**Product:** subsea diamond wire saw for cutting pipe

**Who needs it**
- Offshore decommissioning contractors, who cut conductors, legs and pipelines under water. Each saw is ordered singly for one campaign.

**What it must do**
- Cut steel pipe of 406 to 914 mm diameter; coating or ovality may add 20 mm.
- Work on upright and lying pipe, lowered on one crane hook in either attitude.
- Carry its own weight on upright pipe with the crane slack.
- Cut the largest pipe in two hours.
- Run the customer's stock wire, with 10.5 mm beads, at 10 m/s or more, and push it with at least 2,000 N.
- If supply is lost, stop cutting and stay on the pipe. A diver must be able to free it with hand tools.

**Limits**
- 700 kg in air, without hoses.
- Fit a deck basket 3.6 m long and 2.2 m wide inside, wherever the saw has stopped.
- Lifting points carry twice the weight.

**Supply and environment**
- Deck power unit: 138 bar, peaks of 207. It gives 55 L/min for cutting, 20 for feeding and 10 for holding.
- Its hoses end in ISO 16028 couplers for G 1/2, G 3/8 and G 1/4 ports; the drain hose has an ISO 7241 A coupler.
- No electricity in the water.
- Sea water to 300 m, with steel and diamond grit from the cut.

**Business**
- 12 a year.
- Aim: 50,000 euros to make, with no tooling that 12 saws a year can't repay.
- The maker is a plate fabrication and machining shop. Its cutting table takes 3.0 x 1.5 m, and it has two welders.

## Design

Axes: x across, y rearward from the saddle's face, z along the pipe.

**1. What the pipe asks of the stroke**
- The loop must stay closed, since joining wire under water is slow. The wire therefore starts behind the pipe and cuts forward. Pulling it back from the far side would mean opening the loop for each pipe.
- A 120 degree V seats every size. A 406 mm pipe has its back at y = 104, a 914 mm pipe its front at -850.
- The wire travels from y = 115 to -1,000, a stroke of 1,115 mm. It starts 6 mm clear of the smallest pipe, face to face.
- The front pulleys leave 960 mm between them, or 13 mm a side round a coated 934 mm pipe.

**2. A plate frame, and a bow that slides over it**
- The frame is a welded box 590 mm wide. A horseshoe bow carries the wire above it.
- Material is 6061-T6 aluminium. Steel half as thick would weigh 7.85 / 2.7 / 2 = 1.45 times as much, and the limit is 700 kg.
- The bow is a box of two 10 mm skins, 75 mm apart. The upper one, about 1,900 x 1,527 mm, exceeds the table, so it is cut as two halves; the lower one is made the same way.
- Cut plate needs no patterns or moulds, which serves the cost aim.

**3. Holding on without the crane**
- Chains would need a diver at each pipe. Instead, two jaws swing on outriggers and press the pipe into toothed wear-steel grippers.
- A 50 mm cylinder gives 1,963 mm² x 13.8 MPa = 27.1 kN. On its longest lever of 185 mm that is 5.0 kN m.
- On the largest pipe each roller takes 12.2 kN, of which 83 % pulls the pipe rearward: 20 kN for both, or 23 kN on the V's flanks. Carrying the 600 kg that the pieces come near to then asks a grip of 5.9 / 23 = 0.26, before buoyancy.
- The same 12.2 kN, on a lever of 0.72 m to the root block's heel, puts 8.8 kN m on each outrigger. Six M16 screws a side pull on a 20 mm backing plate, beside a tie across the frame.
- A pilot-operated check valve sits directly on each cylinder. No hose lies between, so a burst hose can't open a jaw.

**4. Wire speed without gears**
- A 100 cm³ orbital motor hangs under each front pulley. At 55 L/min it turns at about 530 rpm; on a 220 mm wire radius that is 12.2 m/s.
- The motors are in series, so they share one flow and neither can run away. At half the pressure each gives about 93 N m, or 423 N at the wire.
- A single motor would have to draw all 845 N out of the cut. With 1.0 kN in the wire round the idlers, the run out of the cut would reach 1.85 kN instead of 1.42.
- The rubber groove's 30 degree angle multiplies wet grip by 1 / sin 15° = 3.9.

**5. Keeping the sea out of the bearings**
- Each pulley turns on a stainless spindle in two 6208 bearings. The motor's keyed shaft enters a socket in the spindle, so these bearings take the wire's pull.
- Sealing against 300 m of water would load the lip seals with 30 bar. Oil-filled housings with sprung compensators leave only 0.3 bar across them.
- The seal runs on a replaceable hard sleeve, and a V-ring throws grit off.

**6. A feed that creeps**
- At 10 mm/min a 40 mm cylinder would need 0.013 L/min, too little to meter from deck. A Tr36 x 6 screw, a 40:1 worm gearbox and a 32 cm³ motor need 10 / 6 x 40 x 0.032 = 2.1 L/min.
- The drive is rated at 3,200 N. Its clutch slips at 20 N m x 172.5 N per N m = 3,450 N.
- A relief valve couldn't limit this. Before losses, 20 N m at the screw asks 0.5 N m of the motor, or 1 bar.
- Four acetal bushes run on two stainless tubes, 80 x 5 mm and 396 mm apart.

**7. Sensing a bent wire without sensors**
- If the feed outruns the cut, the wire bows and draws the idlers inward. The right idler's rod then presses a plunger valve, which throttles the feed.
- Springs hold about 1.0 kN in the wire and take up its stretch. Nuts suit a new or a shortened loop.
- When a wire parts, a polyurethane tube on each rod takes the blow.

**8. Hanging level or nose down**
- For upright pipe, two ears at the rear and a bolted arm at the front take three slings. The arm is stowed on the frame's side when not needed.
- For lying pipe, two rear eye nuts hang the saw nose down. Their eyes turn toward the sling.

**Making it, 12 a year**
- 10 mm plate: laser cut and drilled. Thicker plate: plasma cut, then drilled, bored or routed.
- Curved bow walls and guards: 5052 sheet, bent. Motor cans: spun.
- Housings, caps, spindles and pins: turned. Legs, slide blocks and manifolds: milled.
- Frame and bow: welded. The frame's guide and screw seats are reamed afterwards in one jig, so that weld shrinkage doesn't misalign them.
- Finish: powder coat on most aluminium, hard anodising on the bearing caps, six zinc anodes.
- Bought: motors, gearbox, screw and nut, cylinders, valves, bearings, seals, compensators, couplers, hoses and wire.

**Hoses**
- Seven lines meet a manifold at the right rear. No two couplers accept the same hose.
- On the manifold's side, a relief valve and a short hose join the clamp's opening line to the return line.
- Five hoses hang in a loop to a second manifold on the carriage. Acetal combs hold the runs under the bow.

**Assembly and service**
1. Weld, ream and coat the frame; fit the grippers and anodes.
2. Bolt on the outriggers, then fit jaws and cylinders.
3. Pass the guide tubes in through the rear plate; add legs, screw and gearbox.
4. Build the bow with housings, arms, spindles, pulleys and motors.
5. Lay on the wire, fit guards and carriage, and lower the bow onto its legs.
6. Fit hoses, fill and bleed the spindles, and set the wire's tension.
- The pulleys stand on top, so a wire is changed from above once the guards are off.

**Check against the brief**
- Pipe range: met on clearance, 13 mm a side on entry and 8 mm once seated. The wire ends 150 mm past a 914 mm pipe, but 129 past a coated one. The feed valve may allow about 150 mm of bow, so the springs must straighten the wire at the end stop; to be tested.
- Both attitudes on one hook: met in layout; nose down, the saw needs a spreader beam under the hook.
- Own weight on the pipe: to be tested, above all on small pipe.
- Two hours: 914 mm at 10 mm/min takes 91 minutes; to be tested.
- Wire speed: met, 12.2 m/s. Stock wire: the groove suits 10.5 mm beads.
- Feed force: missed, and the slides' friction is to be tested. The drive gives 3,200 N, but the slides may take 600 to 1,300 N of it, which leaves 1,900 to 2,600 N at the wire. Drive and clutch must give at least 2,000 + 1,300 = 3,300 N.
- Even at the arms' inward stop, with 1.5 kN round the idlers, the wire's two runs at the cut hold 1.92 + 1.08 = 3.0 kN together, and so pass on 2,000 N only at a slant of 42 degrees; 150 mm of bow gives about 18. At 18 degrees the wire needs 2.0 / (2 x sin 18°) = 3.2 kN round the idlers, and so 3.7 in the run out of the cut. Springs, feed valve and front bearings must be worked out anew for this, since every cut then loads these bearings nearly as much as the pinched wire below.
- Lost supply: met in layout. Wire and feed stop and the check valves stay shut. They have manual releases, and a square on the screw winds the bow back.
- Mass: estimated at 544 kg; a sum of the pieces comes nearer 600. Both are under 700; to be weighed.
- Basket: met, 3.24 x 1.91 m at the worst feed position.
- Lifting at twice the weight: to be proof-loaded. Nose down, twice the limit of 700 kg puts 700 kg on each eye nut, as long as the spreader beam keeps their slings parallel. Tipping the saw up out of its basket pulls them sideways, and a plain eye nut takes its 700 kg on a straight pull only. These therefore swivel, and are rated for 700 kg from any side.
- Supply and couplers: met on fit and rating while the return hose is coupled; the hydraulic parts are rated for 207 bar or more. If the clamp's opening line is shut during closing, a peak of 207 bar would become 207 x 1,963 / 1,257 = 323 bar at the rod's side, above the cylinder's 250. The relief valve therefore opens at 230 bar into the return line. It has to pass 10 x 1,257 / 1,963 = 6.4 L/min below 250 bar, and the rear manifold is laid out for 250. What 55 L/min loses in the hoses down to 300 m and back isn't counted yet, and comes off the wire motors' torque: the buyer must name the hoses' bore and length, and the torque be worked out from them. No electricity: met.
- 300 m and grit: to be tested.
- Cost: not costed, nor are the reaming jig and the tooling for the spun cans and the rubber liners; both sums are due before release. Cut plate, direct drive and catalogue hydraulics serve it.

**Trade-offs, accepted and not**
- With 4 kN in the wire, which turns through 97 degrees at the front pulleys, their upper bearings take 6.0 x 82 / 32 = 15.4 kN, against a static rating of 15 to 19. At the lower rating that is too much, so this one I don't accept: the new front bearings must also carry a pinched wire at the stronger clutch's full pull. Until then, bearings that have seen a pinched wire should be inspected.
- The cut's plane may drift by about 3 mm in air, in a 10.5 mm kerf; to be tested.

The model below doesn't have the stronger feed, wire tension and front bearings yet. They hold up its release, because the 2,000 N depends on them.

design.py (build123d, millimetres) builds the pieces and their assembly, and ends with product, the parts list, where each made piece names the folder of its shop programs. Its other words: bodies: what moves as one, the first standing still; joins: how the copies of a body hold; joints: a tree, each at 0 in the pose drawn; stops: copies that meet at the end of a range; loops: pins that close a linkage; couples: gears, screws, belts and cables; followers: pushed along until they touch; springs: their two ends; cables: drawn only; order: each copy with the way it comes from, and how far; show: about six seconds of the product at work; yearly: how many are made in a year; spec: the ratings, loads, sizes and flows of such a product; drives: what moves each axis; tools: tool points with their payload; tolerances: datums, sizes and fits that matter, by piece. Part 1 of 4:

FILE: design.py
import math

from build123d import *


# Subsea diamond wire saw. x runs across, y rearward from the saddle's face, z along the clamped pipe.
# In every pair the right-hand copy comes first.
SIDES = (1, -1)
UP, DOWN, BACK, FORE, RIGHT, LEFT = (0, 0, 1), (0, 0, -1), (0, 1, 0), (0, -1, 0), (1, 0, 0), (-1, 0, 0)

# Threads. Ports are BSP parallel, ISO 228.
G18, G14, G38, G12 = 9.73, 13.16, 16.66, 20.96
PITCH = {6: 1, 8: 1.25, 10: 1.5, 12: 1.75, 16: 2, G18: 0.907, G14: 1.337, G38: 1.337, G12: 1.814}
TAP_DRILL = {6: 5, 8: 6.8, 10: 8.5, 12: 10.2, 16: 14, G18: 8.8, G14: 11.8, G38: 15.25, G12: 19}
CLEAR = {6: 6.6, 8: 9, 10: 11, 12: 13.5, 16: 17.5}
STUD_RELIEF, WASHER_16 = 4, 3
PORT_DEPTH, STUD_L = 14, 12
ROOT_THREAD, JAW_THREAD, LEG_THREAD, SLIDE_THREAD, NUT_THREAD, BRACKET_THREAD, POST_THREAD = 34, 24, 29, 19, 17, 29, 29  # depths
CAP_THREAD, HUB_THREAD, COVER_THREAD, TRUNNION_THREAD, INLET_THREAD, SPLIT_THREAD = 16, 29, 12, 19, 23, 18
LEAD_IN = 1
EDGE_BREAK = 0.4  # at 45 degrees on cut edges, for hands, hoses and the powder coat

# Frame
FRAME_X, PLATE_T, HEAVY_T = 295, 10, 20
INSIDE_X = FRAME_X - PLATE_T
DECK_Z, DECK_X, DECK_Y = 830, 320, 435
UNDER_DECK, UNDER_TOP = DECK_Z - PLATE_T, DECK_Z - HEAVY_T
WEB_Y = 470  # rear face of the X web
REAR_Y = 2055  # front face of the rear plate
V_APEX, V_ANGLE, V_R, V_SETBACK = 135, 30, 150, 5
V_SLOPE = math.tan(math.radians(V_ANGLE))
GRIPPER_X, GRIPPER_W, GRIPPER_T = 246, 75, 10
GRIPPER_LAND, GRIPPER_BEVEL = 0.5, 45  # the edge bites the pipe
GULLETS, FIRST_GULLET, TOOTH_PITCH, TOOTH_TIP, TOOTH_ANGLE, GULLET_R = 12, 95, 16, 2, 60, 3  # along each flank from the apex; the teeth keep the saw from turning round the pipe
GRIPPER_SCREWS = [(s * x, y) for s in SIDES for x, y in ((120, 106), (215, 52))]
POST, POST_WALL, POST_Y, FLOOD_D = 40, 4, 5, 10
TIE, TIE_WALL, SADDLE_TIE_WALL = 60, 5, 8
SADDLE_TIE, TIES = (145, 600), [(1165, 60), (1640, 60)]  # y, z
X_BAR, WINDOW_R = 85, 20
WEB_WINDOW = (456, 630, 365)  # width, height, z of its middle
SIDE_BAYS, SIDE_WINDOW, SIDE_BAR = (835, 1495), (600, 600, 410), 50
HAND_HOLE = (1925, 610, 160, 200)  # y, z, length, height
KEEL_X, KEEL_H = (-40, 146), 50
ARCH_Z, ARCH_BAR, EAR_X, EAR_R, EAR_D = 1150, 60, 275, 45, 32
LIFT_EYE = (265, 720)  # x, z; in line with the centre of mass, for lowering the saw onto a level pipe
PAD_EYE_Y, PAD_EYE_TOP, PAD_EYE_T, PAD_EYE_R = (200, 410), DECK_Z + 52, 15, 8  # the carriage passes over it
LIFT_FRONT, LIFT_W, LIFT_FOOT, LIFT_ROOT_R, LIFT_KNEE = 170, 50, 40, 20, (1020, 100)  # the lifting arm; its knee's z and inner radius
LIFT_POINT, LIFT_POINT_R, LIFT_POINT_D = (315, 1300), 30, 22  # y, z; takes the 19 mm pin of a 3.25 t shackle
LIFT_BOLTS = [(y, PAD_EYE_TOP - LIFT_FOOT / 2) for y in (225, 305, 385)]
LIFT_GAP, LIFT_STOWED = 10, (1610, -700)  # round the arm in the carriage's notch; y and z from its place on the pad eye to where it is stowed
LUG_Y, LUG_Z, LUG_T, LUG_REACH, LUG_ANGLE = 150, 58, 25, 90, 20
HANDLE_D, HANDLE_L, HANDLE_STUD, HANDLE_HOLE = 30, 150, 20, 130
# Anode seats and their threads are masked bare, and their screws go in dry. The bow rides on plastic, so it has anodes of its own.
ANODES, ANODE, ANODE_PITCH, ANODE_FLOOR = [(815, 65), (1400, 65)], (220, 60, 28), 140, 10  # y, z
BOW_ANODE = (560, 70)  # x, y

# Clamp
CLAMP_Z, OUTRIGGER_GAP = 635, 130
OUTRIGGER_LOW, OUTRIGGER_HIGH = CLAMP_Z - OUTRIGGER_GAP / 2, CLAMP_Z + OUTRIGGER_GAP / 2
MOUTH = 960  # as wide as between the front pulleys: the inner edges are eased, so that coated or oval pipe to 955 seats in the V
OUTRIGGER = [(FRAME_X, -30), (364, -40, 12), (MOUTH / 2, -320, 440), (MOUTH / 2, -720, 55), (592, -720, 55), (602, -320, 600), (528, 430, 60), (410, 430, 40), (370, 385, 20), (FRAME_X, 385)]
OUTRIGGER_HOLES = [(458, 248, 56), (472, 7, 88), (497, -163, 108), (518, -315, 64)]
PIVOT, SPARE_PIVOT = (532, -467), (530, -652)  # the spare hole stays empty
ROOT_W, ROOT_Y = 60, (-25, WEB_Y - HEAVY_T / 2)  # its heel bears over the X web
ROOT_BOLTS = [(332, y) for y in (10, 150, 290)]
ROOT_DOWELS = [(340, y) for y in (80, 355)]
ROOT_SCREWS = [(y, CLAMP_Z + dz) for y in (85, 220, 355) for dz in (-30, 30)]
BACKING_Y, BACKING_H, BACKING_R, WELD_ROOM = (55, 380), 120, 10, 10
DOWEL_D, DOWEL_L, DOWEL_RUN_OUT = 12, 30, 17
ANCHOR, ANCHOR_BOLTS, ANCHOR_GAP = (615, 380), [(479, 337), (476, 149)], 30
ANCHOR_COLLAR, ANCHOR_SEAT, ANCHOR_SPIGOT, ANCHOR_PLAY, ANCHOR_WASHER = 55, 45, 30, 0.08, (40, 6, 17)
PIN_D, PIN_PLAY, PIN_PRESS, PIN_HEAD = 25, 0.05, 0.05, (34, 4)
PIN_NICKEL, PIN_SHIM, CLIP_PLAY = 0.02, (35, 2, PIN_D + 0.1), 0.3  # the shims are stacked to suit the plates as rolled and coated
PIVOT_BUSH_D, PIVOT_FLANGE = 36, (66, 12.5)
JAW_T, JAW_GAP, JAW_SWING = 15, 74, (-3, 116)  # the cylinder's stroke ends the swing
JAW_H = JAW_GAP + 2 * JAW_T
TAIL, ROLLER = (106, 152), (-6, -426)  # from the pivot
JAW = [(0, 0, 48), (-406, -230, -400), (*ROLLER, 43), (-500, -55, 660), (*TAIL, 30)]
JAW_SPACERS, JAW_SPACER_D = [(20, 70), (119, -223), (57, -378)], 32
KEEPER_R, KEEPER_NOTCH = 19.5, 11  # an M6 screw's head stands in a notch in the pin's head
JAW_PINS, ANCHOR_KEEPER = [(TAIL, 235), (ROLLER, 60)], 195  # degrees from each pin to its keeper screw
ROLLER_D, ROLLER_DISC, ROLLER_RING, ROLLER_SPIGOT = 104, 23, 24, 50
BUSH_D, BUSH_L, BUSH_FLANGE, BUSH_PLAY = 28, 21.5, (35, 1.5), 0.08  # plain flanged bush for the 25 mm pins; its bore is E10 as fitted
CYL_BORE, CYL_ROD, CYL_TUBE, CYL_STROKE, CYL_CLOSED = 50, 30, 60, 320, 689
CYL_EYE, CYL_EYE_W, CYL_NECK, CYL_BASE, CYL_PISTON, CYL_GLAND, CYL_PORT_Z = 50, 28, 42, 22, 40, 73, 44
CYL_FRONT = CYL_NECK + CYL_BASE + CYL_PISTON + CYL_STROKE + CYL_GLAND
CYL_PORTS = (CYL_NECK + CYL_BASE + 4, CYL_FRONT - CYL_GLAND - 4)
CHECK_BLOCK, CHECK_PORT, BANJO_HEAD = ((-20, 45), (-32, 32), (0, 32)), 18, 8  # about the closing port
TAIL_PIN = (PIVOT[0] + TAIL[0], PIVOT[1] + TAIL[1])
CYL_OUT = math.dist(ANCHOR, TAIL_PIN) - CYL_CLOSED
EYE_BUSH = (30, CYL_EYE_W, PIN_D + 0.06)  # outside, length, bore as fitted
EYE_SLEEVE = (36, (JAW_GAP - CYL_EYE_W - 1) / 2)

# Feed
FEED_BACK, FEED_FORE = 325, 790
BAR_X, BAR_Z, BAR_D, BAR_WALL = 198, 720, 80, 5
BAR_PIN, BAR_SHIM = (20, 30, 27), (28, 2, 20.1)  # shoulder screw: diameter, length, thread; the shims take up the welded frame's length
PLUG_FLANGE, PLUG_SPIGOT, PLUG_BOSS, PLUG_L, PLUG_SEAT = 6, 10, 40, 40, 12
BAR_ENDS = (WEB_Y, REAR_Y - BAR_SHIM[1])
SLOT_W, SLOT_Y = 68, 590
SLIDE, SLIDE_TOP, SLIDE_CHAMFER, SLIDE_WAIST = (104, 60, 122), 790, 28, 16  # width, length, height
SLIDE_BUSH_D, SLIDE_FLANGE, SLIDE_PLAY, SLIDE_GROOVE = 90, (100, 5), 0.25, (86.5, 3.15)
SLIDE_Y = (WEB_Y + FEED_FORE + SLIDE_FLANGE[1] + SLIDE[1] / 2, REAR_Y - FEED_BACK - SLIDE_FLANGE[1] - SLIDE[1] / 2)
SLIDE_SCREWS = [(sx * 18, sy * 17) for sx in SIDES for sy in SIDES]
LEG_W, LEG_NOSE_T, LEG_ROOT_R, LEG_Y = 60, 24, 12, SLOT_Y + FEED_FORE + 5
CARRIAGE_Z, CARRIAGE_T, CARRIAGE_X, CARRIAGE_END = 890, 25, 330, 1540
LEG_DOWEL, LEG_SINK, LEG_TAPS = (BAR_X, 1420), (18, 10), [(s * 18, y) for s in SIDES for y in (1475, 1520)]
SCREW_X, SCREW_Z, SCREW_D, SCREW_LEAD, SCREW_SLOT = 105, 780, 36, 6, 58  # Tr36 x 6, ISO 2904: root 29, the nut's bore 30
SCREW_END, SCREW_NOSE, NOSE_BUSH = 25, 20, (23, 30)  # both ends lie under the root, so the nut passes them; the bush's outside and flange
NUT_D, NUT_L, NUT_FLANGE, NUT_SCREWS = 45, 54, (78, 16), [(sx * 15, sy * 28) for sx in SIDES for sy in SIDES]
NUT_SEAT, SCREW_WAY = (NUT_D + 0.05, NUT_L + 2), SCREW_D + 4
BRACKET_W, BRACKET_Y, BRACKET_Z, BRACKET_SCREWS = 52, 1420, 740, (1460, 1520)
THRUST_Y = REAR_Y + HEAVY_T
THRUST_D, THRUST_L, THRUST_WEB, THRUST_WAY, THRUST_DOWELS = 130, 40, 21, 56, [(0, s * 52) for s in SIDES]
THRUST_BUSH, THRUST_FLANGE, THRUST_WASHER, THRUST_PLAY, RINSE_Z = (32, 10), (50, 5), (48, 4, SCREW_END + 0.1), 0.2, 29
SCREW_SHOULDER = -THRUST_FLANGE[1] - THRUST_WASHER[1] - THRUST_PLAY
GEARBOX_SCREWS, GEARBOX_L, WORM_X, WORM_RATIO, GEARBOX_FOOT = [(sx * 30, sy * 45) for sx in SIDES for sy in SIDES], 86, 50, 40, 80
GEARBOX_Y, GEARBOX_HUB = THRUST_Y + THRUST_L, (-8.5, GEARBOX_L + 3)
GEARBOX_SPIGOT, GEARBOX_FILLER = (70, 3), (-60, 0, GEARBOX_L / 2)
SCREW_CLIPS = (THRUST_WEB + THRUST_FLANGE[1] + THRUST_WASHER[1], THRUST_L + GEARBOX_HUB[1])
FEED_MOTOR_L, FEED_MOTOR_FLANGE, FEED_MOTOR_PCD, FEED_MOTOR_PORT = 112, (86, 8), 73, 15
# The clutch guards wire and spindles both ways. Of its 3.45 kN the slides take 0.6 to 1.3 under water, so a wire that is pinched as the bow draws back sees 2 to 4 kN.
# A relief valve couldn't do this: the whole thrust asks 3 bar of the motor, less than it needs to idle.
CLUTCH, SCREW_THRUST = 20, 172.5  # N m; N of thrust for each N m
KEY_W, KEY_H, KEY_L, KEY_SUNK, KEY_HUB = 8, 7, 25, 4, 3.3  # DIN 6885 A 8 x 7 x 25

# Bow
BOW_Z, BOW_T, BOW_GAP, WALL_T = CARRIAGE_Z + CARRIAGE_T, 10, 75, 6
BOW_FLOOR, BOW_ROOF = BOW_Z + BOW_T, BOW_Z + BOW_T + BOW_GAP
BOW_TOP = BOW_ROOF + BOW_T
THROAT_R, THROAT_Y, BOW_FRONT, BOW_X, BOW_REAR, BOW_LIP = 485, 540, -92, 892, 1435, 11
THROAT = [(0, THROAT_Y + THROAT_R), (THROAT_R, THROAT_Y + THROAT_R, THROAT_R), (THROAT_R, BOW_FRONT, 15), (BOW_X, BOW_FRONT, 15)]
INNER_R, OUTER_R, WALL_R = THROAT_R + BOW_LIP, 577, 13  # on the walls' middle lines
THROAT_WALL = [(BOW_X - BOW_LIP + WALL_T / 2, BOW_FRONT + BOW_LIP), (INNER_R, BOW_FRONT + BOW_LIP, WALL_R), (INNER_R, THROAT_Y + INNER_R, INNER_R), (0, THROAT_Y + INNER_R)]
OUTER_WALL = [(BOW_X - BOW_LIP, BOW_FRONT + BOW_LIP + WALL_T / 2), (BOW_X - BOW_LIP, 100, WALL_R), (OUTER_R, 260, WALL_R), (OUTER_R, THROAT_Y + OUTER_R, OUTER_R), (0, THROAT_Y + OUTER_R)]
REAR_WALL_Y, REAR_WALL_L, RIB_X, RIB_L = 1366, 660, (120, 300), 235
BOW_POSTS, BOW_POST_D, POST_SPIGOT, POST_BEVEL = [(90, 1070), (290, 992), (65, 1325), (245, 1325)], 32, 22, 3
SIDE_OPENING = [(820, 450, 15), (820, 885, 15), (715, 740, 250), (572, 700, 10), (690, 525, 200)]
REAR_OPENING, SIGHT_HOLE = (202, 1235, 124, 130), (615, 400, 56)
SIDE_GUARD, REAR_GUARD = (720, 105, 0), (1120, 165, 55)  # length, width of the top, cut of its corners
GUARD_AT, GUARD_ANGLE, GUARD_T, GUARD_H, GUARD_R, GUARD_FOOT, GUARD_GAP, GUARD_SCREW = (937, 600), 3, 3, 61, 4, 50, 8, 34

# Pulleys and spindles
DRIVE, IDLER = (715, 10), (585, 1075)
PULLEY_R, WIRE_R, PULLEY_Z = 235, 220, 1016
WHEEL_H, WHEEL_FLANGE, LINER_IN, LINER_OUT, GROOVE_R, GROOVE_ANGLE = 30, 8, 205, 227, 4, 30
LINER_W = WHEEL_H - WHEEL_FLANGE
LINER_FREE = LINER_W + 2.5  # the cover squeezes it by a tenth, so that it can't slip on the wheel
WIRE_Z = PULLEY_Z + WHEEL_FLANGE + LINER_W / 2
SPOKES, SPOKE_W, SPOKE_IN, SPOKE_OUT, SPOKE_R, COVER_SCREW_R = 6, 24, 50, 192, 11, 184
COVER_HUB, COVER_H, SUNK_HEAD = 7, 20, 13.44
COVER = [(45, COVER_HUB, 60), (195, COVER_H, 150), (PULLEY_R, COVER_H, 12)]
BEAD_D, BEAD_L, BEAD_PITCH, ROPE_D = 10.5, 7, 25, 8
JOURNAL_D, LAND_D, HUB_WASHER = 30, 50, (46, 5)
BEARING, BEARING_GAP = (40, 80, 18), 14  # 6208
CAP_Z, CAP_D, CAP_T, CAP_SPIGOT, CAP_PCD, SEAL = BOW_ROOF - 2, 112, 11, 4, 95, (72, 8)
SEAL_Z = CAP_T - 2  # the shoulder that the seal is pressed against
WEAR_SLEEVE, V_RING = (LAND_D + 0.56, 14, LAND_D - 0.04), (5, 5.5)  # outside, length, bore; height of the section, width of the body
V_RING_PRESS = (0.6, 0.2)  # of its body on the sleeve and of its lip on the cap
BLEED_THREAD, BLEED_SCREW_L, VENT_D, VENT_DEPTH = 14, 10, 3, 23
BLEED_SEAT, VENT = HUB_THREAD + 3 * PITCH[16], (LAND_D / 2, 0, SEAL_Z - SEAL[1] - VENT_D / 2)  # under the spindle's top; just under the seal
GLAND, GLAND_LEAD_IN, CORD, CAP_RING, MOTOR_RING = (2.2, 1.15), 0.5, 1.5, 81, 83  # width and depth for an O-ring; the rings' bores
SEAT_DEPTH = CAP_SPIGOT + 2 * BEARING[2] + BEARING_GAP
SPINDLE_LOW, SPINDLE_HIGH = -SEAT_DEPTH - 6, PULLEY_Z + WHEEL_H + COVER_HUB - 1 - CAP_Z
KEY_Z, ARM_RELIEF = PULLEY_Z - CAP_Z + WHEEL_H / 2 + 1, SEAT_DEPTH + 9
SOCKET_D, SOCKET_L, SOCKET_KEY_L, RELIEF_D = 25, 48, 35, 70
HOUSING_D, HOUSING_PCD, MOTOR_Z, CAN_SPIGOT = 150, 132, BOW_FLOOR, 5
MOTOR_SPIGOT, MOTOR_BOLTS, MOTOR_FLANGE_T, MOTOR_L, MOTOR_D, MOTOR_PAD = 82.55, 106.4, 14, 130, 84, 48  # SAE A, two bolts
MOTOR_PORTS = [(G12, -46), (G12, -82), (G14, -113)]  # pressure, return, drain; below the motor's face
CAN_H, CAN_T, CAN_R, CAN_SCREW_R, CAN_SCREW_ANGLE = 126, 3, 8, 56, 60
CAN_POST_D, CAN_STUD, TOMMY_D, TOMMY_Z = 14, 22, 5, 95
COMPENSATOR, COMPENSATOR_NECK, COMPENSATOR_STUD = (26, 100), (14, 18), 8
OIL_PORT, OIL_THREAD, OIL_DEPTH = (0, -57.5, MOTOR_Z - CAP_Z), 10, 21  # beside the motor, inside its can
CAN_ACCESS_D = COMPENSATOR[0] + 2
OIL_WAY, OIL_WAY_ANGLE, OIL_WAY_D, OIL_WAY_L = (0, -RELIEF_D / 2, -SEAT_DEPTH - 8), 18, 4, 23  # drilled aslant through the motor's seat

# Wire tension
ARM_ANGLE, ARM_R, ARM_L, ARM_SWING, ARM_H, LEVER_T, ARM_STEP = -41, 210, 400, 8, 71, 22, 280
ARM_TAKE_UP = 4.5  # degrees outward that the springs follow by themselves, closing the set-up gap: 44 mm of stretch, wear and bedding
ARM_SET = (3.5, 5.5)  # degrees outward and inward with the nuts, for loops 34 mm longer (stretched) to 53 mm shorter (two beads cut out)
ARM_INMOST = 16  # degrees inward on the sleeve's stop with the shortest loop, where the link's lever is shortest
ARM = [(0, 0, 32), (ARM_R, 0, 60), (ARM_L, 0, 22), (ARM_R, 0, 60)]
LINK_Z, TRUNNION_Y, TRUNNION, TRUNNION_PIN = BOW_FLOOR + BOW_GAP / 2, 472, (40, 60, 72), 12
TRUNNION_BUSH = (TRUNNION_PIN, 14, 20, 9, 1)  # bore, outside, flange, length, the flange's thickness
SLEEVE_BUSH_D, SLEEVE_BUSH_FLANGE, SLEEVE_PLAY = 30, (56, 3), 0.3
SPRING_D, SPRING_WIRE, SPRING_L, SPRING_FREE, SPRING_COILS = 54, 8, 225, 268, 17
SLEEVE_D, SLEEVE_BORE, SLEEVE_STOP_D, SLEEVE_SEAT, SET_UP_GAP = 24, 17, 35, (58, 8), 25
SLEEVE_RELIEF = (18, 150)  # diameter and depth from the spring's seat, so that the rod passes where the two drillings meet
TIE_ROD_L, TIE_ROD_TIP, ROD_END_L, ROD_END_BALL = 520, 81, 64, 21
GAP_WASHER, BUFFER = (60, 4, 22), (60, 50, 23)  # outside, length, bore
STRIKER_D, STRIKER_HEAD, STRIKER_L, STRIKER_THREAD, STRIKER_SHANK = 21.8, 60, 77, 65, GAP_WASHER[1] + BUFFER[1]
STRIKER_HOLES, STRIKER_HOLE, STRIKER_HOLE_Z = 6, (8, 12), 65  # for a tommy bar: number; diameter and depth; from the shank's end
VALVE, VALVE_Y, VALVE_PORT, VALVE_SCREW, VALVE_STROKE, PLUNGER = (50, 90, 60), 262, 27, 16, 42, (16, 72)
VALVE_OFFSET = 12  # outward of the link, as the striker swings that way

# Hydraulics
LANES = (346, 386, 432)  # x of the hanging hoses
INLET_BLOCK = ((FRAME_X, 460), (REAR_Y - 200, REAR_Y - 140), (220, 475))
INLET_SCREWS = [(sum(INLET_BLOCK[1]) / 2 + s * 15, z) for s in SIDES for z in (260, 435)]
RETURN_ROW, WIRE_ROW, VALVE_ROW, FEED_ROW, CLOSE_ROW, OPEN_ROW = 245, 290, 325, 360, 405, 450  # staggered, to leave 25 mm round each coupler's sleeve
CLAMP_OUT_X = (347, 379)
SPLIT_BLOCK = ((326, 455), (1440, CARRIAGE_END), (790, CARRIAGE_Z))
SPLIT_ROWS, SPLIT_OUT, SPLIT_SIDE = (1468, 1516), (824, 866), (850, 816)
SPLIT_SCREWS = [(366, 1492), (420, 1492)]
WIRE_PORTS = (G14, G12, G12)  # drain, return, pressure
BORE = {G14: 8, G38: 10, G12: 14}
FITTING = {G14: (19, 18), G38: (22, 20), G12: (27, 26)}  # across flats, ferrule
SLEEVES = {G14: (28, 58), G38: (32, 68), G12: (38, 76)}  # coupler sockets: across, length
FITTING_L, LONG_NECK, ELBOW_H = 52, 30, 16
RELIEF_VALVE = (26, 70)  # diameter, length
BIG_HOSE, SMALL_HOSE = 20, 14
CYL_HOSE_RISE = 35  # the short hose on each cylinder arches between its rigid ends, so that it can shorten under pressure
COMB, COMB_SCREW = (140, 30, 20), 61
COMB_SLOTS = [(-42, SMALL_HOSE), (-20, BIG_HOSE), (5, BIG_HOSE), (26, SMALL_HOSE), (44, SMALL_HOSE)]
BOW_COMBS, FRAME_COMB = [(575, 540), (505, 930)], (sum(SIDE_BAYS) / 2, 420)


def polar(r, degrees, about=(0, 0)):
    return (about[0] + r * math.cos(math.radians(degrees)), about[1] + r * math.sin(math.radians(degrees)))


def ring_of(count, diameter, first=0, about=(0, 0)):
    return [polar(diameter / 2, first + 360 * k / count, about) for k in range(count)]


def mirrored(points):
    return [(s * p[0], *p[1:]) for s in SIDES for p in points]


ARM_PIVOT = polar(-ARM_R, ARM_ANGLE, IDLER)
ARM_TIP = polar(ARM_L, ARM_ANGLE, ARM_PIVOT)
LINK_X, LINK_L = ARM_TIP[0], ARM_TIP[1] - TRUNNION_Y
LINK_TRAVEL = LINK_L - math.dist((LINK_X, TRUNNION_Y), polar(ARM_L, ARM_ANGLE - ARM_SWING, ARM_PIVOT))
SLEEVE_FRONT, SPRING_START = -TRUNNION[0] / 2 - SET_UP_GAP, TRUNNION[0] / 2 + SLEEVE_BUSH_FLANGE[1]
SPRING_END = SPRING_START + SPRING_L
VALVE_X = LINK_X + VALVE_OFFSET

# Hole patterns
ANODE_HOLES = [(y + s * ANODE_PITCH / 2, z) for y, z in ANODES for s in SIDES]
FRAME_COMB_HOLES = [(FRAME_COMB[0], FRAME_COMB[1] + s * COMB_SCREW) for s in SIDES]
BOW_ANODE_HOLES = [(BOW_ANODE[0], BOW_ANODE[1] + s * ANODE_PITCH / 2) for s in SIDES]
STOWING_HOLES = [(y + LIFT_STOWED[0], z + LIFT_STOWED[1]) for y, z in LIFT_BOLTS]
JAW_KEEPERS, LUG_KEEPER = [polar(KEEPER_R, turn, at) for at, turn in JAW_PINS], polar(KEEPER_R, ANCHOR_KEEPER, ANCHOR)
LEG_SCREWS = [(s * BAR_X + x, y) for s in SIDES for x, y in LEG_TAPS]
BAR_HOLES, DRIVE_DOWELS, DRIVE_TAPS = mirrored([(BAR_X, BAR_Z)]), *[[(SCREW_X + x, SCREW_Z + y) for x, y in holes] for holes in (THRUST_DOWELS, GEARBOX_SCREWS)]
VALVE_SCREWS = [(VALVE_X + s * VALVE_SCREW, VALVE_Y) for s in SIDES]
HOUSING_SCREWS, CAP_SCREWS, MOTOR_SCREWS = ring_of(6, HOUSING_PCD), ring_of(4, CAP_PCD, 45), ring_of(2, MOTOR_BOLTS)
CAN_SCREWS, COVER_SCREWS = ring_of(2, 2 * CAN_SCREW_R, CAN_SCREW_ANGLE), ring_of(SPOKES, 2 * COVER_SCREW_R)
OIL_WAY_FACING = (0, *polar(1, -OIL_WAY_ANGLE))
CAN_PORTS = [(FITTING[d][0] + 2, MOTOR_Z + z - BOW_Z + CAN_H) for d, z in MOTOR_PORTS]
HOUSING_TAPS = [(d, [(*p, z - CAP_Z) for p in points], depth, way) for d, points, z, depth, way in (
    (8, HOUSING_SCREWS, BOW_ROOF, 18, UP), (6, CAP_SCREWS, CAP_Z, CAP_THREAD, UP), (12, MOTOR_SCREWS, MOTOR_Z, 25, DOWN), (8, CAN_SCREWS, MOTOR_Z, 27, DOWN))]


def facing(point, way, across=None):
    """A place whose z axis points along way."""
    return Plane(point, x_dir=across, z_dir=way).location


def handed(side, z, thickness):
    """A flat piece with its underside at z; on the left it is turned over."""
    return Pos(0, 0, z) if side > 0 else Pos(0, 0, z + thickness) * Rot(0, 180, 0)


def guard_place(side):
    """The side guards, and with side 0 the rear one."""
    if not side:
        return Pos(0, BOW_REAR + GUARD_GAP, BOW_ROOF - GUARD_T) * Rot(0, 0, 90)
    return Pos(side * GUARD_AT[0], GUARD_AT[1], BOW_ROOF - GUARD_T) * Rot(0, 0, GUARD_ANGLE if side > 0 else 180 - GUARD_ANGLE)


def guard_screws(guard):
    return [(-GUARD_SCREW, k * guard[0] / 8) for k in (-3, -1, 1, 3)]


def on_guard(side, x, y):
    return tuple((guard_place(side) * Pos(x, y)).position)[:2]


def corner(before, at, after):
    """Where the radius of a corner (x, y, r) starts, its middle and its end."""
    a, b, c = (Vector(*p[:2]) for p in (before, at, after))
    if len(at) < 3:
        return b, None, b
    u, v = (a - b).normalized(), (c - b).normalized()
    half = math.acos(u.dot(v)) / 2
    return b + u * at[2] / math.tan(half), b + (u + v).normalized() * at[2] * (1 / math.sin(half) - 1), b + v * at[2] / math.tan(half)


def joined(arcs):
    """The face inside arcs (start, middle, end) and the lines between them."""
    with BuildSketch() as flat:
        with BuildLine():
            for (start, middle, end), following in zip(arcs, arcs[1:] + arcs[:1]):
                if middle is not None:
                    ThreePointArc(start, middle, end)
                if (following[0] - end).length > 0.001:
                    Line(end, following[0])
        make_face()
    return flat.sketch


def outline(corners):
    """A polygon; a third number rounds that corner."""
    return joined([corner(corners[k - 1], at, corners[(k + 1) % len(corners)]) for k, at in enumerate(corners)])


def wraps(circles):
    """The arcs of a band laid anticlockwise round circles (x, y, r); it passes inside those of negative radius."""
    normals = [math.degrees(math.atan2(b[1] - a[1], b[0] - a[0]) - math.acos((a[2] - b[2]) / math.dist(a[:2], b[:2]))) for a, b in zip(circles, circles[1:] + circles[:1])]
    sweeps = [(normals[k] - normals[k - 1]) % math.copysign(360, c[2]) for k, c in enumerate(circles)]
    return [tuple(Vector(polar(c[2], normals[k - 1] + sweeps[k] * f, c)) for f in (0, 0.5, 1)) for k, c in enumerate(circles)]


def strip(path, thickness):
    """The section of a bent strip, from its middle line."""
    ways = [(Vector(*b[:2]) - Vector(*a[:2])).normalized() for a, b in zip(path, path[1:])]
    faces = []
    for half in (thickness / 2, -thickness / 2):
        faces.append([])
        for at, u, v in zip(path, ways[:1] + ways, ways + ways[-1:]):
            shift = Vector(-u.Y - v.Y, u.X + v.X) * (half / (1 + u.dot(v)))
            faces[-1].append((at[0] + shift.X, at[1] + shift.Y, *[r - half * math.copysign(1, u.cross(v).Z) for r in at[2:]]))
    return outline(faces[0] + faces[1][::-1])


def x_windows(width, height, bar=X_BAR):
    """The four openings round an X brace."""
    diagonal = math.hypot(width, height)
    dx, dy, w, h = bar / 2 * diagonal / height, bar / 2 * diagonal / width, width / 2, height / 2
    with BuildSketch() as windows:
        for s in SIDES:
            add(outline([(s * dx, 0, WINDOW_R), (s * w, s * (dy - h), WINDOW_R / 2), (s * w, s * (h - dy), WINDOW_R / 2)]))
            add(outline([(0, s * dy, WINDOW_R), (s * (w - dx), s * h, WINDOW_R / 2), (s * (dx - w), s * h, WINDOW_R / 2)]))
    return windows.sketch


def section(profile):
    """A lathe profile (r, z), ready to revolve about z."""
    return Plane.XZ * outline(profile)


def tapped(d, depth):
    """A blind thread with its drilled run-out, at each current location."""
    Hole(d / 2, depth)
    Hole(TAP_DRILL[d] / 2, depth + math.ceil(3 * PITCH[d]))


def seat(d, depth=None):
    """A bore with its lead-in, at each current location."""
    Hole(d / 2, depth)
    Cone(d / 2, d / 2 + LEAD_IN, LEAD_IN, align=(Align.CENTER, Align.CENTER, Align.MAX), mode=Mode.SUBTRACT)


def gland(r, z, way):
    """The profile of an O-ring's recess at the mouth z of a bore of radius r that runs up (way 1) or down (-1), from the face inward."""
    w, floor = GLAND[0], z + way * GLAND[1]
    return [(r + w, z), (r + w, floor), (r + GLAND_LEAD_IN, floor), (r, floor + way * GLAND_LEAD_IN)]


def dowel_hole():
    """Reamed for half a dowel, with the drill's run-out, at each current location."""
    Hole(DOWEL_D / 2, DOWEL_L / 2)
    Hole(DOWEL_D / 2 - 0.1, DOWEL_RUN_OUT)


def drilling(d, depth, point=140):
    """A hole that ends in the drill's point, at each current location."""
    Hole(d / 2, depth)
    with Locations((0, 0, -depth)):
        Cone(0, d / 2, d / 2 / math.tan(math.radians(point / 2)), align=(Align.CENTER, Align.CENTER, Align.MAX), mode=Mode.SUBTRACT)


def port(d, depth):
    """A BSP port and the drilling behind it, at each current location."""
    tapped(d, PORT_DEPTH)
    drilling(BORE[d], depth)


def rod(d, start, end, mode=Mode.ADD):
    """A cylinder along z, at each current location."""
    with Locations((0, 0, (start + end) / 2)):
        Cylinder(d / 2, abs(end - start), mode=mode)


def block(xs, ys, zs, mode=Mode.ADD):
    with Locations([tuple(sum(span) / 2 for span in (xs, ys, zs))]):
        Box(*[abs(b - a) for a, b in (xs, ys, zs)], mode=mode)


def cut_edges(piece, axis=Axis.Z):
    """The edges that a flat piece has so far on its two outer faces along the axis."""
    levels = piece.edges().group_by(axis)
    return levels[0] + levels[-1]


def vee(x, behind):
    """The saddle's V, from left to right, so far behind the grippers' edge."""
    return [(-x, V_APEX + behind - x * V_SLOPE, 6), (0, V_APEX + behind, V_R), (x, V_APEX + behind - x * V_SLOPE, 6)]


# ---- Frame ----


def saddle_plate(flank):
    front = vee(260, V_SETBACK)
    with BuildPart() as plate:
        edge = [(FRAME_X + 8, front[0][1], 6), *flank]
        extrude(outline(front + edge + [(-p[0], *p[1:]) for p in edge[::-1]]), HEAVY_T, dir=UP)
        chamfer(cut_edges(plate), EDGE_BREAK)
        with Locations(*GRIPPER_SCREWS):
            Hole(10 / 2)  # M10
    return plate.part


def make_foot_plate():
    return saddle_plate([(FRAME_X + 8, WEB_Y + 10, 6)])


def make_saddle_top():
    return saddle_plate([(345, 170, 80), (DECK_X, DECK_Y)])


def gripper_blank():
    """The V with its teeth, before the edge is bevelled."""
    slope = math.tan(math.radians(TOOTH_ANGLE / 2))
    depth = (TOOTH_PITCH - TOOTH_TIP) / 2 / slope
    gullet = outline([(0, depth, GULLET_R), (-slope * (depth + 1), -1), (slope * (depth + 1), -1)])
    with BuildSketch() as blank:
        add(outline(vee(GRIPPER_X, 0) + vee(GRIPPER_X, GRIPPER_W)[::-1]))
        with Locations(*[Pos(0, V_APEX) * Rot(0, 0, -s * V_ANGLE) * Pos(s * (FIRST_GULLET + k * TOOTH_PITCH), 0) for s in SIDES for k in range(GULLETS)]):
            add(gullet, mode=Mode.SUBTRACT)
        with Locations(*GRIPPER_SCREWS):
            Circle(CLEAR[10] / 2, mode=Mode.SUBTRACT)
    return blank.sketch


def make_gripper():
    with BuildPart() as gripper:
        extrude(gripper_blank(), GRIPPER_T, dir=UP)
        chamfer(cut_edges(gripper).group_by(Axis.Y)[-1], EDGE_BREAK)  # along the back and round both ends; the teeth stay sharp
        bevel = extrude(Plane.XY.offset((GRIPPER_T + GRIPPER_LAND) / 2) * outline(vee(GRIPPER_X + GRIPPER_W, 0)), GRIPPER_T, dir=UP, taper=GRIPPER_BEVEL - 90, mode=Mode.SUBTRACT)
        mirror(bevel, Plane.XY.offset(GRIPPER_T / 2), mode=Mode.SUBTRACT)
    return gripper.part


def make_pad_eye():
    """Lies flat: its x is the saw's y, its y the saw's z. It takes no sling, only the lifting arm, which is bolted to its right face."""
    front, rear = PAD_EYE_Y
    with BuildPart() as eye:
        extrude(outline([(front, DECK_Z), (rear, DECK_Z), (rear, PAD_EYE_TOP, PAD_EYE_R), (front, PAD_EYE_TOP, PAD_EYE_R)]), PAD_EYE_T, dir=UP)
        with Locations(*LIFT_BOLTS):
            Hole(CLEAR[12] / 2)
    return eye.part


def make_lifting_arm():
    """Lies flat like the pad eye, as it stands on it when the saw is to hang level; else it is stowed on the left side plate, on the same three bolts.
    It rises between the parked wire and the bow's throat at the end of the feed, and holds the front sling 265 above the wire and 200 behind it, in reach wherever the bow stands."""
    r, back, sole, tail, (knee, knee_r) = PAD_EYE_R, LIFT_FRONT + LIFT_W, PAD_EYE_TOP - LIFT_FOOT, PAD_EYE_Y[1], LIFT_KNEE
    foot = [(LIFT_FRONT + r, sole + r, r), (tail - r, sole + r, r), (tail - r, PAD_EYE_TOP - r, r), (back + LIFT_ROOT_R, PAD_EYE_TOP + LIFT_ROOT_R, -LIFT_ROOT_R)]
    with BuildPart() as arm:
        extrude(joined(wraps(foot + [(back + knee_r, knee, -knee_r), (*LIFT_POINT, LIFT_POINT_R), (back + knee_r, knee, knee_r + LIFT_W)])), HEAVY_T, dir=UP)
        chamfer(cut_edges(arm), EDGE_BREAK)
        with Locations(LIFT_POINT):
            Hole(LIFT_POINT_D / 2)
        with Locations(*LIFT_BOLTS):
            Hole(CLEAR[12] / 2)
    return arm.part


def make_side_plate():
    """Lies flat: its x is the saw's y, its y the saw's z."""
    front = POST_Y + POST
    with BuildPart() as plate:
        with BuildSketch():
            add(outline([(front, HEAVY_T), (REAR_Y, HEAVY_T), (REAR_Y, UNDER_DECK), (DECK_Y, UNDER_DECK), (DECK_Y, UNDER_TOP), (front, UNDER_TOP)]))
            with Locations(*[(y, SIDE_WINDOW[2]) for y in SIDE_BAYS]):
                add(x_windows(*SIDE_WINDOW[:2], bar=SIDE_BAR), mode=Mode.SUBTRACT)
            with Locations(HAND_HOLE[:2]):
                RectangleRounded(*HAND_HOLE[2:], WINDOW_R, mode=Mode.SUBTRACT)
        extrude(amount=PLATE_T)
        with Locations(*ROOT_SCREWS):
            Hole(CLEAR[16] / 2)
        with Locations(*STOWING_HOLES):
            Hole(CLEAR[12] / 2)
        with Locations(*INLET_SCREWS):
            Hole(CLEAR[10] / 2)
        chamfer(cut_edges(plate), EDGE_BREAK)
        with Locations(*ANODE_HOLES):
            Hole(8 / 2)  # M8
        with Locations(*FRAME_COMB_HOLES):
            Hole(6 / 2)  # M6
    return plate.part


def make_x_web():
    """Lies flat, rear face down: its y is the saw's z. The seats of guides and screw are reamed after welding, in one jig with the rear plate's."""
    with BuildPart() as web:
        with BuildSketch():
            add(outline([(-INSIDE_X, HEAVY_T), (INSIDE_X, HEAVY_T), (INSIDE_X, UNDER_DECK), (-INSIDE_X, UNDER_DECK)]))
            with Locations((0, WEB_WINDOW[2])):
                add(x_windows(*WEB_WINDOW[:2]), mode=Mode.SUBTRACT)
        extrude(amount=HEAVY_T)
        chamfer(cut_edges(web), EDGE_BREAK)
        with Locations(*[(*p, HEAVY_T) for p in BAR_HOLES]):
            seat(BAR_PIN[0])
        with Locations(facing((SCREW_X, SCREW_Z, 0), DOWN)):
            seat(NOSE_BUSH[0])
    return web.part


def make_rear_plate():
    """Lies flat, rear face down. The ears on its arch take the rear slings when the saw hangs level."""
    sill, lintel = DECK_Z + 30, ARCH_Z - ARCH_BAR
    half = [(DECK_X, 0, 6), (DECK_X, ARCH_Z + EAR_R, EAR_R - 1), (EAR_X - 25, ARCH_Z + EAR_R, 30), (EAR_X - 70, ARCH_Z, 30)]
    with BuildPart() as plate:
        with BuildSketch():
            add(outline(half + [(-x, z, r) for x, z, r in half[::-1]]))
            with Locations((0, WEB_WINDOW[2])):
                add(x_windows(*WEB_WINDOW[:2]), mode=Mode.SUBTRACT)
            add(outline([(0, sill + 40, WINDOW_R), (190, lintel, 10), (-190, lintel, 10)]), mode=Mode.SUBTRACT)
            for s in SIDES:
                add(outline([(s * 30, sill, 10), (s * 250, sill, WINDOW_R), (s * 250, lintel - 10, 10)][::s]), mode=Mode.SUBTRACT)
        extrude(amount=HEAVY_T)
        with Locations(*mirrored([(EAR_X, ARCH_Z)])):
            Hole(EAR_D / 2)
        with Locations((SCREW_X, SCREW_Z)):
            Hole(THRUST_WAY / 2)
        chamfer(cut_edges(plate), EDGE_BREAK)
        with Locations(*mirrored([LIFT_EYE])):
            Hole(CLEAR[16] / 2)
        with Locations(*[facing((*p, 0), DOWN) for p in BAR_HOLES]):
            seat(BAR_PIN[0])
        with Locations(*DRIVE_DOWELS):
            Hole(DOWEL_D / 2)
        with Locations(*DRIVE_TAPS):
            Hole(8 / 2)  # M8
    return plate.part


def make_deck():
    slots = [(BAR_X, SLOT_W, SLOT_Y), (SCREW_X, SCREW_SLOT, WEB_Y), (-BAR_X, SLOT_W, SLOT_Y)]
    comb = [p for x, w, y in slots for p in ((x + w / 2, REAR_Y), (x + w / 2, y, 4), (x - w / 2, y, 4), (x - w / 2, REAR_Y))]
    with BuildPart() as deck:
        extrude(outline([(-DECK_X, DECK_Y), (DECK_X, DECK_Y), (DECK_X, REAR_Y), *comb, (-DECK_X, REAR_Y)]), PLATE_T, dir=UP)
        chamfer(cut_edges(deck), EDGE_BREAK)
    return deck.part


def make_keel():
    with BuildPart() as keel:
        block((WEB_Y, REAR_Y), (UNDER_DECK - KEEL_H, UNDER_DECK), (0, PLATE_T))
    return keel.part


def box_tube(size, wall, length):
    with BuildPart() as tube:
        with BuildSketch():
            RectangleRounded(size, size, wall + 1)
            RectangleRounded(size - 2 * wall, size - 2 * wall, 1, mode=Mode.SUBTRACT)
        extrude(amount=length)
        with Locations(*[facing((0, size / 2, z), BACK) for z in (size, length - size)]):
            Hole(FLOOD_D / 2, 2 * wall)  # floods and drains the tube
    return tube.part


def make_saddle_post():
    return box_tube(POST, POST_WALL, UNDER_TOP - HEAVY_T)


def make_saddle_tie():
    """It holds the outriggers together against the pipe, with 40 kN."""
    return box_tube(TIE, SADDLE_TIE_WALL, 2 * INSIDE_X)


def make_cross_tie():
    return box_tube(TIE, TIE_WALL, 2 * INSIDE_X)


def make_handle_lug():
    nose = polar(LUG_REACH, -LUG_ANGLE)
    with BuildPart() as lug:
        extrude(outline([(0, -75), (*polar(22, -LUG_ANGLE - 90, nose), 4), (*polar(22, 90 - LUG_ANGLE, nose), 4), (0, 65)]), LUG_T, dir=UP)
        with Locations(facing((*nose, LUG_T / 2), (*polar(1, -LUG_ANGLE), 0))):
            tapped(12, HANDLE_STUD + 4)
    return lug.part


def make_handle():
    r = HANDLE_D / 2
    with BuildPart() as handle:
        revolve(section([(0, -HANDLE_STUD), (4.5, -HANDLE_STUD), (6, 1.5 - HANDLE_STUD), (6, -STUD_RELIEF), (4.7, -STUD_RELIEF), (4.7, 0), (r - 1, 0), (r, 1), (r, HANDLE_L, 5), (0, HANDLE_L)]), Axis.Z)
        with Locations(facing((r, 0, HANDLE_HOLE), RIGHT)):
            Hole(FLOOD_D / 2)  # for a tommy bar or tag line
    return handle.part


# ---- Clamp ----


def make_outrigger_plate():
    with BuildPart() as plate:
        extrude(outline(OUTRIGGER), HEAVY_T, dir=UP)
        for x, y, d in OUTRIGGER_HOLES:
            with Locations((x, y)):
                Hole(d / 2)
        with Locations(PIVOT, SPARE_PIVOT):
            Hole(PIVOT_BUSH_D / 2)
        chamfer(cut_edges(plate), EDGE_BREAK)
        with Locations(*ANCHOR_BOLTS):
            Hole(ANCHOR_SPIGOT / 2)
        with Locations(*ROOT_BOLTS):
            Hole(CLEAR[16] / 2)
        with Locations(*ROOT_DOWELS):
            Hole(DOWEL_D / 2)
    return plate.part


def make_root_block():
    """Before coating, each outrigger is bolted up with its pivot bores in line, and the dowel holes are drilled and reamed through the plates into this block. The three then stay together as a set."""
    with BuildPart() as root:
        block((FRAME_X, FRAME_X + ROOT_W), ROOT_Y, (0, OUTRIGGER_GAP))
        chamfer(cut_edges(root, Axis.X), EDGE_BREAK)
        with Locations(*ROOT_BOLTS):
            Hole(CLEAR[16] / 2)
        with Locations(*[facing((*p, z), way) for p in ROOT_DOWELS for z, way in ((0, DOWN), (OUTRIGGER_GAP, UP))]):
            drilling(DOWEL_D, DOWEL_L / 2, point=118)
        with Locations(*[facing((FRAME_X, y, z - OUTRIGGER_LOW), LEFT) for y, z in ROOT_SCREWS]):
            tapped(16, ROOT_THREAD)
    return root.part


def make_backing_plate():
    """Lies flat: its x is the saw's y, its y the saw's z. Under the root screws' heads it straddles the saddle tie, and brings their pull up to the tie's weld."""
    (front, rear), (y, z), half, r = BACKING_Y, SADDLE_TIE, TIE / 2 + WELD_ROOM, BACKING_R
    low, high = CLAMP_Z - BACKING_H / 2, CLAMP_Z + BACKING_H / 2
    notch = [(y - half, low, r), (y - half, z + half, r), (y + half, z + half, r), (y + half, low, r)]
    with BuildPart() as plate:
        extrude(outline([(front, low, r), *notch, (rear, low, r), (rear, high, r), (front, high, r)]), HEAVY_T, dir=UP)
        with Locations(*ROOT_SCREWS):
            Hole(CLEAR[16] / 2)
    return plate.part


def make_anchor_lug():
    with BuildPart() as lug:
        extrude(joined(wraps([(*ANCHOR_BOLTS[1], 37), (592, 329, -16), (*ANCHOR, 32), (*ANCHOR_BOLTS[0], 40), (400, 243, -60)])), HEAVY_T, dir=UP)
        chamfer(cut_edges(lug), EDGE_BREAK)
        with Locations(*ANCHOR_BOLTS):
            Hole(ANCHOR_SEAT / 2)
        with Locations((*ANCHOR, HEAVY_T), facing((*ANCHOR, 0), DOWN)):
            seat(PIN_D)
        with Locations(LUG_KEEPER):
            Hole(6 / 2)  # M6
    return lug.part


def spacer(outside, length, bore, edge=0.5):
    with BuildPart() as ring:
        Cylinder(outside / 2, length, align=(Align.CENTER, Align.CENTER, Align.MIN))
        chamfer(ring.edges().filter_by(GeomType.CIRCLE), edge)
        Hole(bore / 2)
    return ring.part


def make_anchor_spacer():
    """About its middle. The lugs are pressed on up to the collar, and the spigots pass the cylinder's thrust into the outrigger plates; the bolt only holds these together."""
    bore, collar, tight, free, spigot = CLEAR[16] / 2, ANCHOR_COLLAR / 2, (ANCHOR_SEAT + PIN_PRESS) / 2, ANCHOR_SEAT / 2 - 0.25, (ANCHOR_SPIGOT - ANCHOR_PLAY) / 2
    lug, shoulder, end = ANCHOR_GAP / 2, OUTRIGGER_GAP / 2, OUTRIGGER_GAP / 2 + HEAVY_T - 1
    half = [(collar, lug), (tight, lug), (tight, lug + HEAVY_T), (free, lug + HEAVY_T + 1), (free, shoulder - 1), (free - 1, shoulder), (spigot, shoulder), (spigot, end - 1), (spigot - 1, end), (bore, end)]
    with BuildPart() as post:
        revolve(section(half + [(r, -z) for r, z in half[::-1]]), Axis.Z)
    return post.part


def make_eye_sleeve():
    return spacer(*EYE_SLEEVE, PIN_D + 0.25)


def make_pivot_bush():
    r, (flange, t), bore = PIVOT_BUSH_D / 2 + 0.04, PIVOT_FLANGE, PIN_D / 2 + 0.05
    with BuildPart() as bush:
        revolve(section([(bore, 0), (flange / 2 - 2, 0), (flange / 2, 2), (flange / 2, t), (r, t), (r, t + HEAVY_T - 1), (r - 1, t + HEAVY_T), (bore + 1, t + HEAVY_T), (bore, t + HEAVY_T - 1)]), Axis.Z)
    return bush.part


def pin(grip, land=0, plating=PIN_NICKEL, notched=False):
    """A headed pin for so much metal and its shims, with a groove for a DIN 471 circlip 25 x 1.2. Plated, its shank has 0.05 of play and goes in by hand.
    It is kept from turning by a keeper screw in its notch, or by a land that is pressed into the upper plate."""
    r, tight, (head, h), groove = (PIN_D - PIN_PLAY) / 2 - plating, (PIN_D + PIN_PRESS) / 2 - plating, PIN_HEAD, -grip - PIN_SHIM[1] - CLIP_PLAY
    neck = [(tight, 0), (tight, 1 - land), (r, -land)] if land else [(r, 0)]
    with BuildPart() as body:
        revolve(section([(0, h), (head / 2 - 1, h), (head / 2, h - 1), (head / 2, 0), *neck, (r, groove), (11.95, groove), (11.95, groove - 1.3), (r, groove - 1.3), (r, groove - 3.7), (r - 1, groove - 4.7), (0, groove - 4.7)]), Axis.Z)
        if notched:
            with Locations((KEEPER_R, 0)):
                Hole(KEEPER_NOTCH / 2)
    return body.part


GRIPS = {"pivot": OUTRIGGER_GAP + 2 * HEAVY_T, "jaw": JAW_H, "anchor": ANCHOR_GAP + 2 * HEAVY_T, "arm": BOW_TOP - BOW_Z}


def make_pivot_pin():
    return pin(GRIPS["pivot"])


def make_jaw_pin():
    return pin(GRIPS["jaw"], notched=True)


def make_anchor_pin():
    return pin(GRIPS["anchor"], notched=True)


def make_arm_pin():
    return pin(GRIPS["arm"], BOW_T, plating=0)

def make_jaw_plate():
    with BuildPart() as plate:
        extrude(joined(wraps(JAW)), JAW_T, dir=UP)
        chamfer(cut_edges(plate), EDGE_BREAK)
        with Locations(*[facing((*p, z), way) for p in ((0, 0), TAIL, ROLLER) for z, way in ((0, DOWN), (JAW_T, UP))]):
            seat(PIN_D)
        with Locations(*JAW_KEEPERS):
            Hole(6 / 2)  # M6
        with Locations(*JAW_SPACERS):
            Hole(CLEAR[10] / 2)
    return plate.part


def make_jaw_spacer():
    with BuildPart() as post:
        rod(JAW_SPACER_D, 0, JAW_GAP)
        chamfer(post.edges().filter_by(GeomType.CIRCLE), 0.5)
        with Locations(facing((0, 0, 0), DOWN), (0, 0, JAW_GAP)):
            tapped(10, JAW_THREAD)
    return post.part


def make_roller_disc():
    r, spigot, top, bore = ROLLER_D / 2, ROLLER_SPIGOT / 2 + 0.04, ROLLER_DISC + ROLLER_RING / 2 - 1, BUSH_D / 2
    with BuildPart() as disc:
        revolve(section([(bore, 0), (r - 2, 0), (r, 2), (r, ROLLER_DISC - 2), (r - 2, ROLLER_DISC), (spigot, ROLLER_DISC), (spigot, top - 1), (spigot - 1, top), (bore, top)]), Axis.Z)
        with Locations(facing((0, 0, 0), DOWN)):
            seat(BUSH_D)
    return disc.part


def make_roller_ring():
    return spacer(ROLLER_D, ROLLER_RING, ROLLER_SPIGOT, edge=2)


def cylinder_eye(x, way, neck):
    with BuildPart() as eye:
        with Locations((x, 0, 0)):
            Cylinder(CYL_EYE / 2, CYL_EYE_W)
        block((x, x + way * neck), (-0.4 * CYL_EYE, 0.4 * CYL_EYE), (-CYL_EYE_W / 2, CYL_EYE_W / 2))
        with Locations((x, 0, 0)):
            Hole(EYE_BUSH[0] / 2)
    return eye.part


def make_cylinder_barrel():
    """Along x from its rear pin, ports upward."""
    with BuildPart() as barrel:
        with Locations(Plane.YZ):
            rod(CYL_TUBE, CYL_NECK, CYL_FRONT)
        chamfer(barrel.edges().filter_by(GeomType.CIRCLE), 2)
        with Locations(*[(x, 0, CYL_PORT_Z) for x in CYL_PORTS]):
            rod(G38 + 9, -CYL_PORT_Z / 2, 0)
            Hole(G38 / 2, PORT_DEPTH)
            Hole(BORE[G38] / 2, CYL_PORT_Z)
        with Locations(Plane.YZ):
            rod(CYL_BORE, CYL_NECK + CYL_BASE, CYL_FRONT - CYL_GLAND + 10, Mode.SUBTRACT)
            rod(CYL_ROD + 0.1, CYL_FRONT - CYL_GLAND, CYL_FRONT, Mode.SUBTRACT)
        add(cylinder_eye(0, 1, CYL_NECK))
    return barrel.part


def make_cylinder_rod():
    with BuildPart() as ram:
        with Locations(Plane.YZ):
            rod(CYL_BORE - 0.1, CYL_NECK + CYL_BASE, CYL_NECK + CYL_BASE + CYL_PISTON)
            rod(CYL_ROD, CYL_NECK + CYL_BASE, CYL_CLOSED - 30)
        add(cylinder_eye(CYL_CLOSED, -1, 32))
    return ram.part


CHECK_PORTS = [((CHECK_BLOCK[0][0], s * CHECK_PORT, ELBOW_H), LEFT) for s in (-1, 1)] + [((CHECK_BLOCK[0][1], 0, ELBOW_H), RIGHT)]  # close, open, and on to the rod end


def make_check_valve():
    """Sits on the cylinder's closing port, with no hose between; the opening line passes through it and pilots it."""
    with BuildPart() as valve:
        block(*CHECK_BLOCK)
        chamfer(valve.edges().filter_by(Axis.X), 3)
        Hole(G38 / 2 + 0.1)
        with Locations(*[facing(*p) for p in CHECK_PORTS]):
            Hole(G14 / 2, PORT_DEPTH)
    return valve.part


def make_banjo_bolt():
    length = CHECK_BLOCK[2][1]
    with BuildPart() as bolt:
        rod(G38, -length - STUD_L, 0)
        add(hexagon(FITTING[G38][0], 0, BANJO_HEAD))
        rod(BORE[G14], -length - STUD_L, -length / 3, Mode.SUBTRACT)
    return bolt.part


# ---- Feed ----


def make_guide_bar():
    """Cold-drawn tube, h9 outside."""
    with BuildPart() as bar:
        rod(BAR_D, 0, BAR_ENDS[1] - BAR_ENDS[0] - 2 * PLUG_FLANGE)
        Hole(BAR_D / 2 - BAR_WALL)
    return bar.part


def make_bar_plug():
    """From its outer face. It is welded into the guide bar and the seam dressed flush; then its seat is reamed true to the bar's outside."""
    r, spigot, boss, end = BAR_D / 2 - 1, BAR_D / 2 - BAR_WALL - 0.2, PLUG_BOSS / 2, PLUG_FLANGE + PLUG_SPIGOT
    with BuildPart() as plug:
        revolve(section([(0, 0), (r - 1, 0), (r, 1), (r, PLUG_FLANGE), (spigot, PLUG_FLANGE), (spigot, end - 1), (spigot - 1, end), (boss, end), (boss, PLUG_L), (0, PLUG_L)]), Axis.Z)
        with Locations(facing((0, 0, 0), DOWN)):
            seat(BAR_PIN[0], PLUG_SEAT)
            drilling(BAR_PIN[0], PLUG_SEAT, point=118)
            Hole(16 / 2)  # M16
    return plug.part


def make_slide_block():
    """About the guide bar's axis, which is y."""
    w, length, h = SLIDE
    top = SLIDE_TOP - BAR_Z
    half = [(w / 2 - SLIDE_CHAMFER, top - h), (w / 2, top - h + SLIDE_CHAMFER), (w / 2, SLIDE_WAIST), (LEG_W / 2, top)]
    with BuildPart() as slide:
        extrude(Plane.XZ * outline(half + [(-x, z) for x, z in half[::-1]]), length / 2, both=True)
        with Locations(facing((0, -length / 2, 0), FORE)):
            seat(SLIDE_BUSH_D)
        with Locations(*[(*p, top) for p in SLIDE_SCREWS]):
            tapped(10, SLIDE_THREAD)
    return slide.part


def make_slide_bush():
    """The groove takes a DIN 471 circlip 90 x 3."""
    r, bore, (flange, t), end = SLIDE_BUSH_D / 2 + 0.04, (BAR_D + SLIDE_PLAY) / 2, SLIDE_FLANGE, SLIDE[1] + 10
    floor, wall = SLIDE_GROOVE[0] / 2, SLIDE[1] + SLIDE_GROOVE[1]
    with BuildPart() as bush:
        revolve(section([(bore, -t), (flange / 2 - 1, -t), (flange / 2, 1 - t), (flange / 2, 0), (r, 0), (r, SLIDE[1]), (floor, SLIDE[1]), (floor, wall), (r, wall), (r, end - 1), (r - 1, end), (bore + 0.5, end), (bore, end - 0.5)]), Axis.Z)
    return bush.part


def make_carriage_leg():
    """Its nose reaches under the deck to the front slide, and its tail back to the rear one."""
    nose, tail, top = SLIDE_Y[0] - SLIDE[1] / 2, SLIDE_Y[1] + SLIDE[1] / 2, CARRIAGE_Z - SLIDE_TOP
    with BuildPart() as leg:
        side = outline([(nose, 0), (tail, 0), (tail, LEG_NOSE_T), (tail - 1.5 * SLIDE[1], LEG_NOSE_T, 2 * LEG_ROOT_R), (CARRIAGE_END, top), (LEG_Y, top), (LEG_Y, LEG_NOSE_T, LEG_ROOT_R), (nose, LEG_NOSE_T)])
        extrude(Plane.YZ * side, LEG_W / 2, both=True)
        chamfer(cut_edges(leg, Axis.X), EDGE_BREAK)
        with Locations(*[(x, centre + y, LEG_NOSE_T) for centre in SLIDE_Y for x, y in SLIDE_SCREWS]):
            CounterBoreHole(CLEAR[10] / 2, LEG_SINK[0] / 2, LEG_SINK[1])
        with Locations(*[(*p, top) for p in LEG_TAPS]):
            tapped(10, LEG_THREAD)
        with Locations((0, LEG_DOWEL[1], top)):
            dowel_hole()
    return leg.part


def make_nut_bracket():
    """About the screw's axis, which is y; the nut's flange lies on y = 0."""
    top = CARRIAGE_Z - SCREW_Z
    with BuildPart() as bracket:
        block((-BRACKET_W / 2, BRACKET_W / 2), (0, CARRIAGE_END - BRACKET_Y), (BRACKET_Z - SCREW_Z, top))
        with Locations(Plane.XZ):
            seat(*NUT_SEAT)
            Hole(SCREW_WAY / 2)
            with Locations(*NUT_SCREWS):
                tapped(6, NUT_THREAD)
        with Locations(*[(0, y - BRACKET_Y, top) for y in BRACKET_SCREWS]):
            tapped(12, BRACKET_THREAD)
    return bracket.part


def make_carriage():
    lip = THROAT_R - 40
    wing = [(CARRIAGE_X, SPLIT_BLOCK[1][0] - 40, 20), (SPLIT_BLOCK[0][1], SPLIT_BLOCK[1][0] - 10, 10), (SPLIT_BLOCK[0][1], CARRIAGE_END, 10)]
    with BuildPart() as plate:
        with BuildSketch():
            add(outline([(-CARRIAGE_X, 900, 15), (CARRIAGE_X, 900, 15), *wing, (-CARRIAGE_X, CARRIAGE_END, 15)]))
            with Locations((0, THROAT_Y)):
                Circle(lip, mode=Mode.SUBTRACT)
            with Locations(((PAD_EYE_T + HEAVY_T) / 2, THROAT_Y)):
                RectangleRounded(HEAVY_T + 2 * LIFT_GAP, 2 * (THROAT_R + LIFT_GAP), LIFT_GAP, mode=Mode.SUBTRACT)  # passes the lifting arm
            with Locations((0, 1200)):
                RectangleRounded(280, 170, 40, mode=Mode.SUBTRACT)
            with Locations((-45, 1435)):
                RectangleRounded(200, 130, 40, mode=Mode.SUBTRACT)
        extrude(amount=CARRIAGE_T)
        chamfer(cut_edges(plate), EDGE_BREAK)
        with Locations(*mirrored(BOW_POSTS), *[(SCREW_X, y) for y in BRACKET_SCREWS]):
            Hole(CLEAR[12] / 2)
        with Locations(*LEG_SCREWS):
            Hole(CLEAR[10] / 2)
        with Locations(*SPLIT_SCREWS):
            Hole(CLEAR[8] / 2)
        with Locations(*mirrored([LEG_DOWEL])):
            Hole(DOWEL_D / 2)
    return plate.part
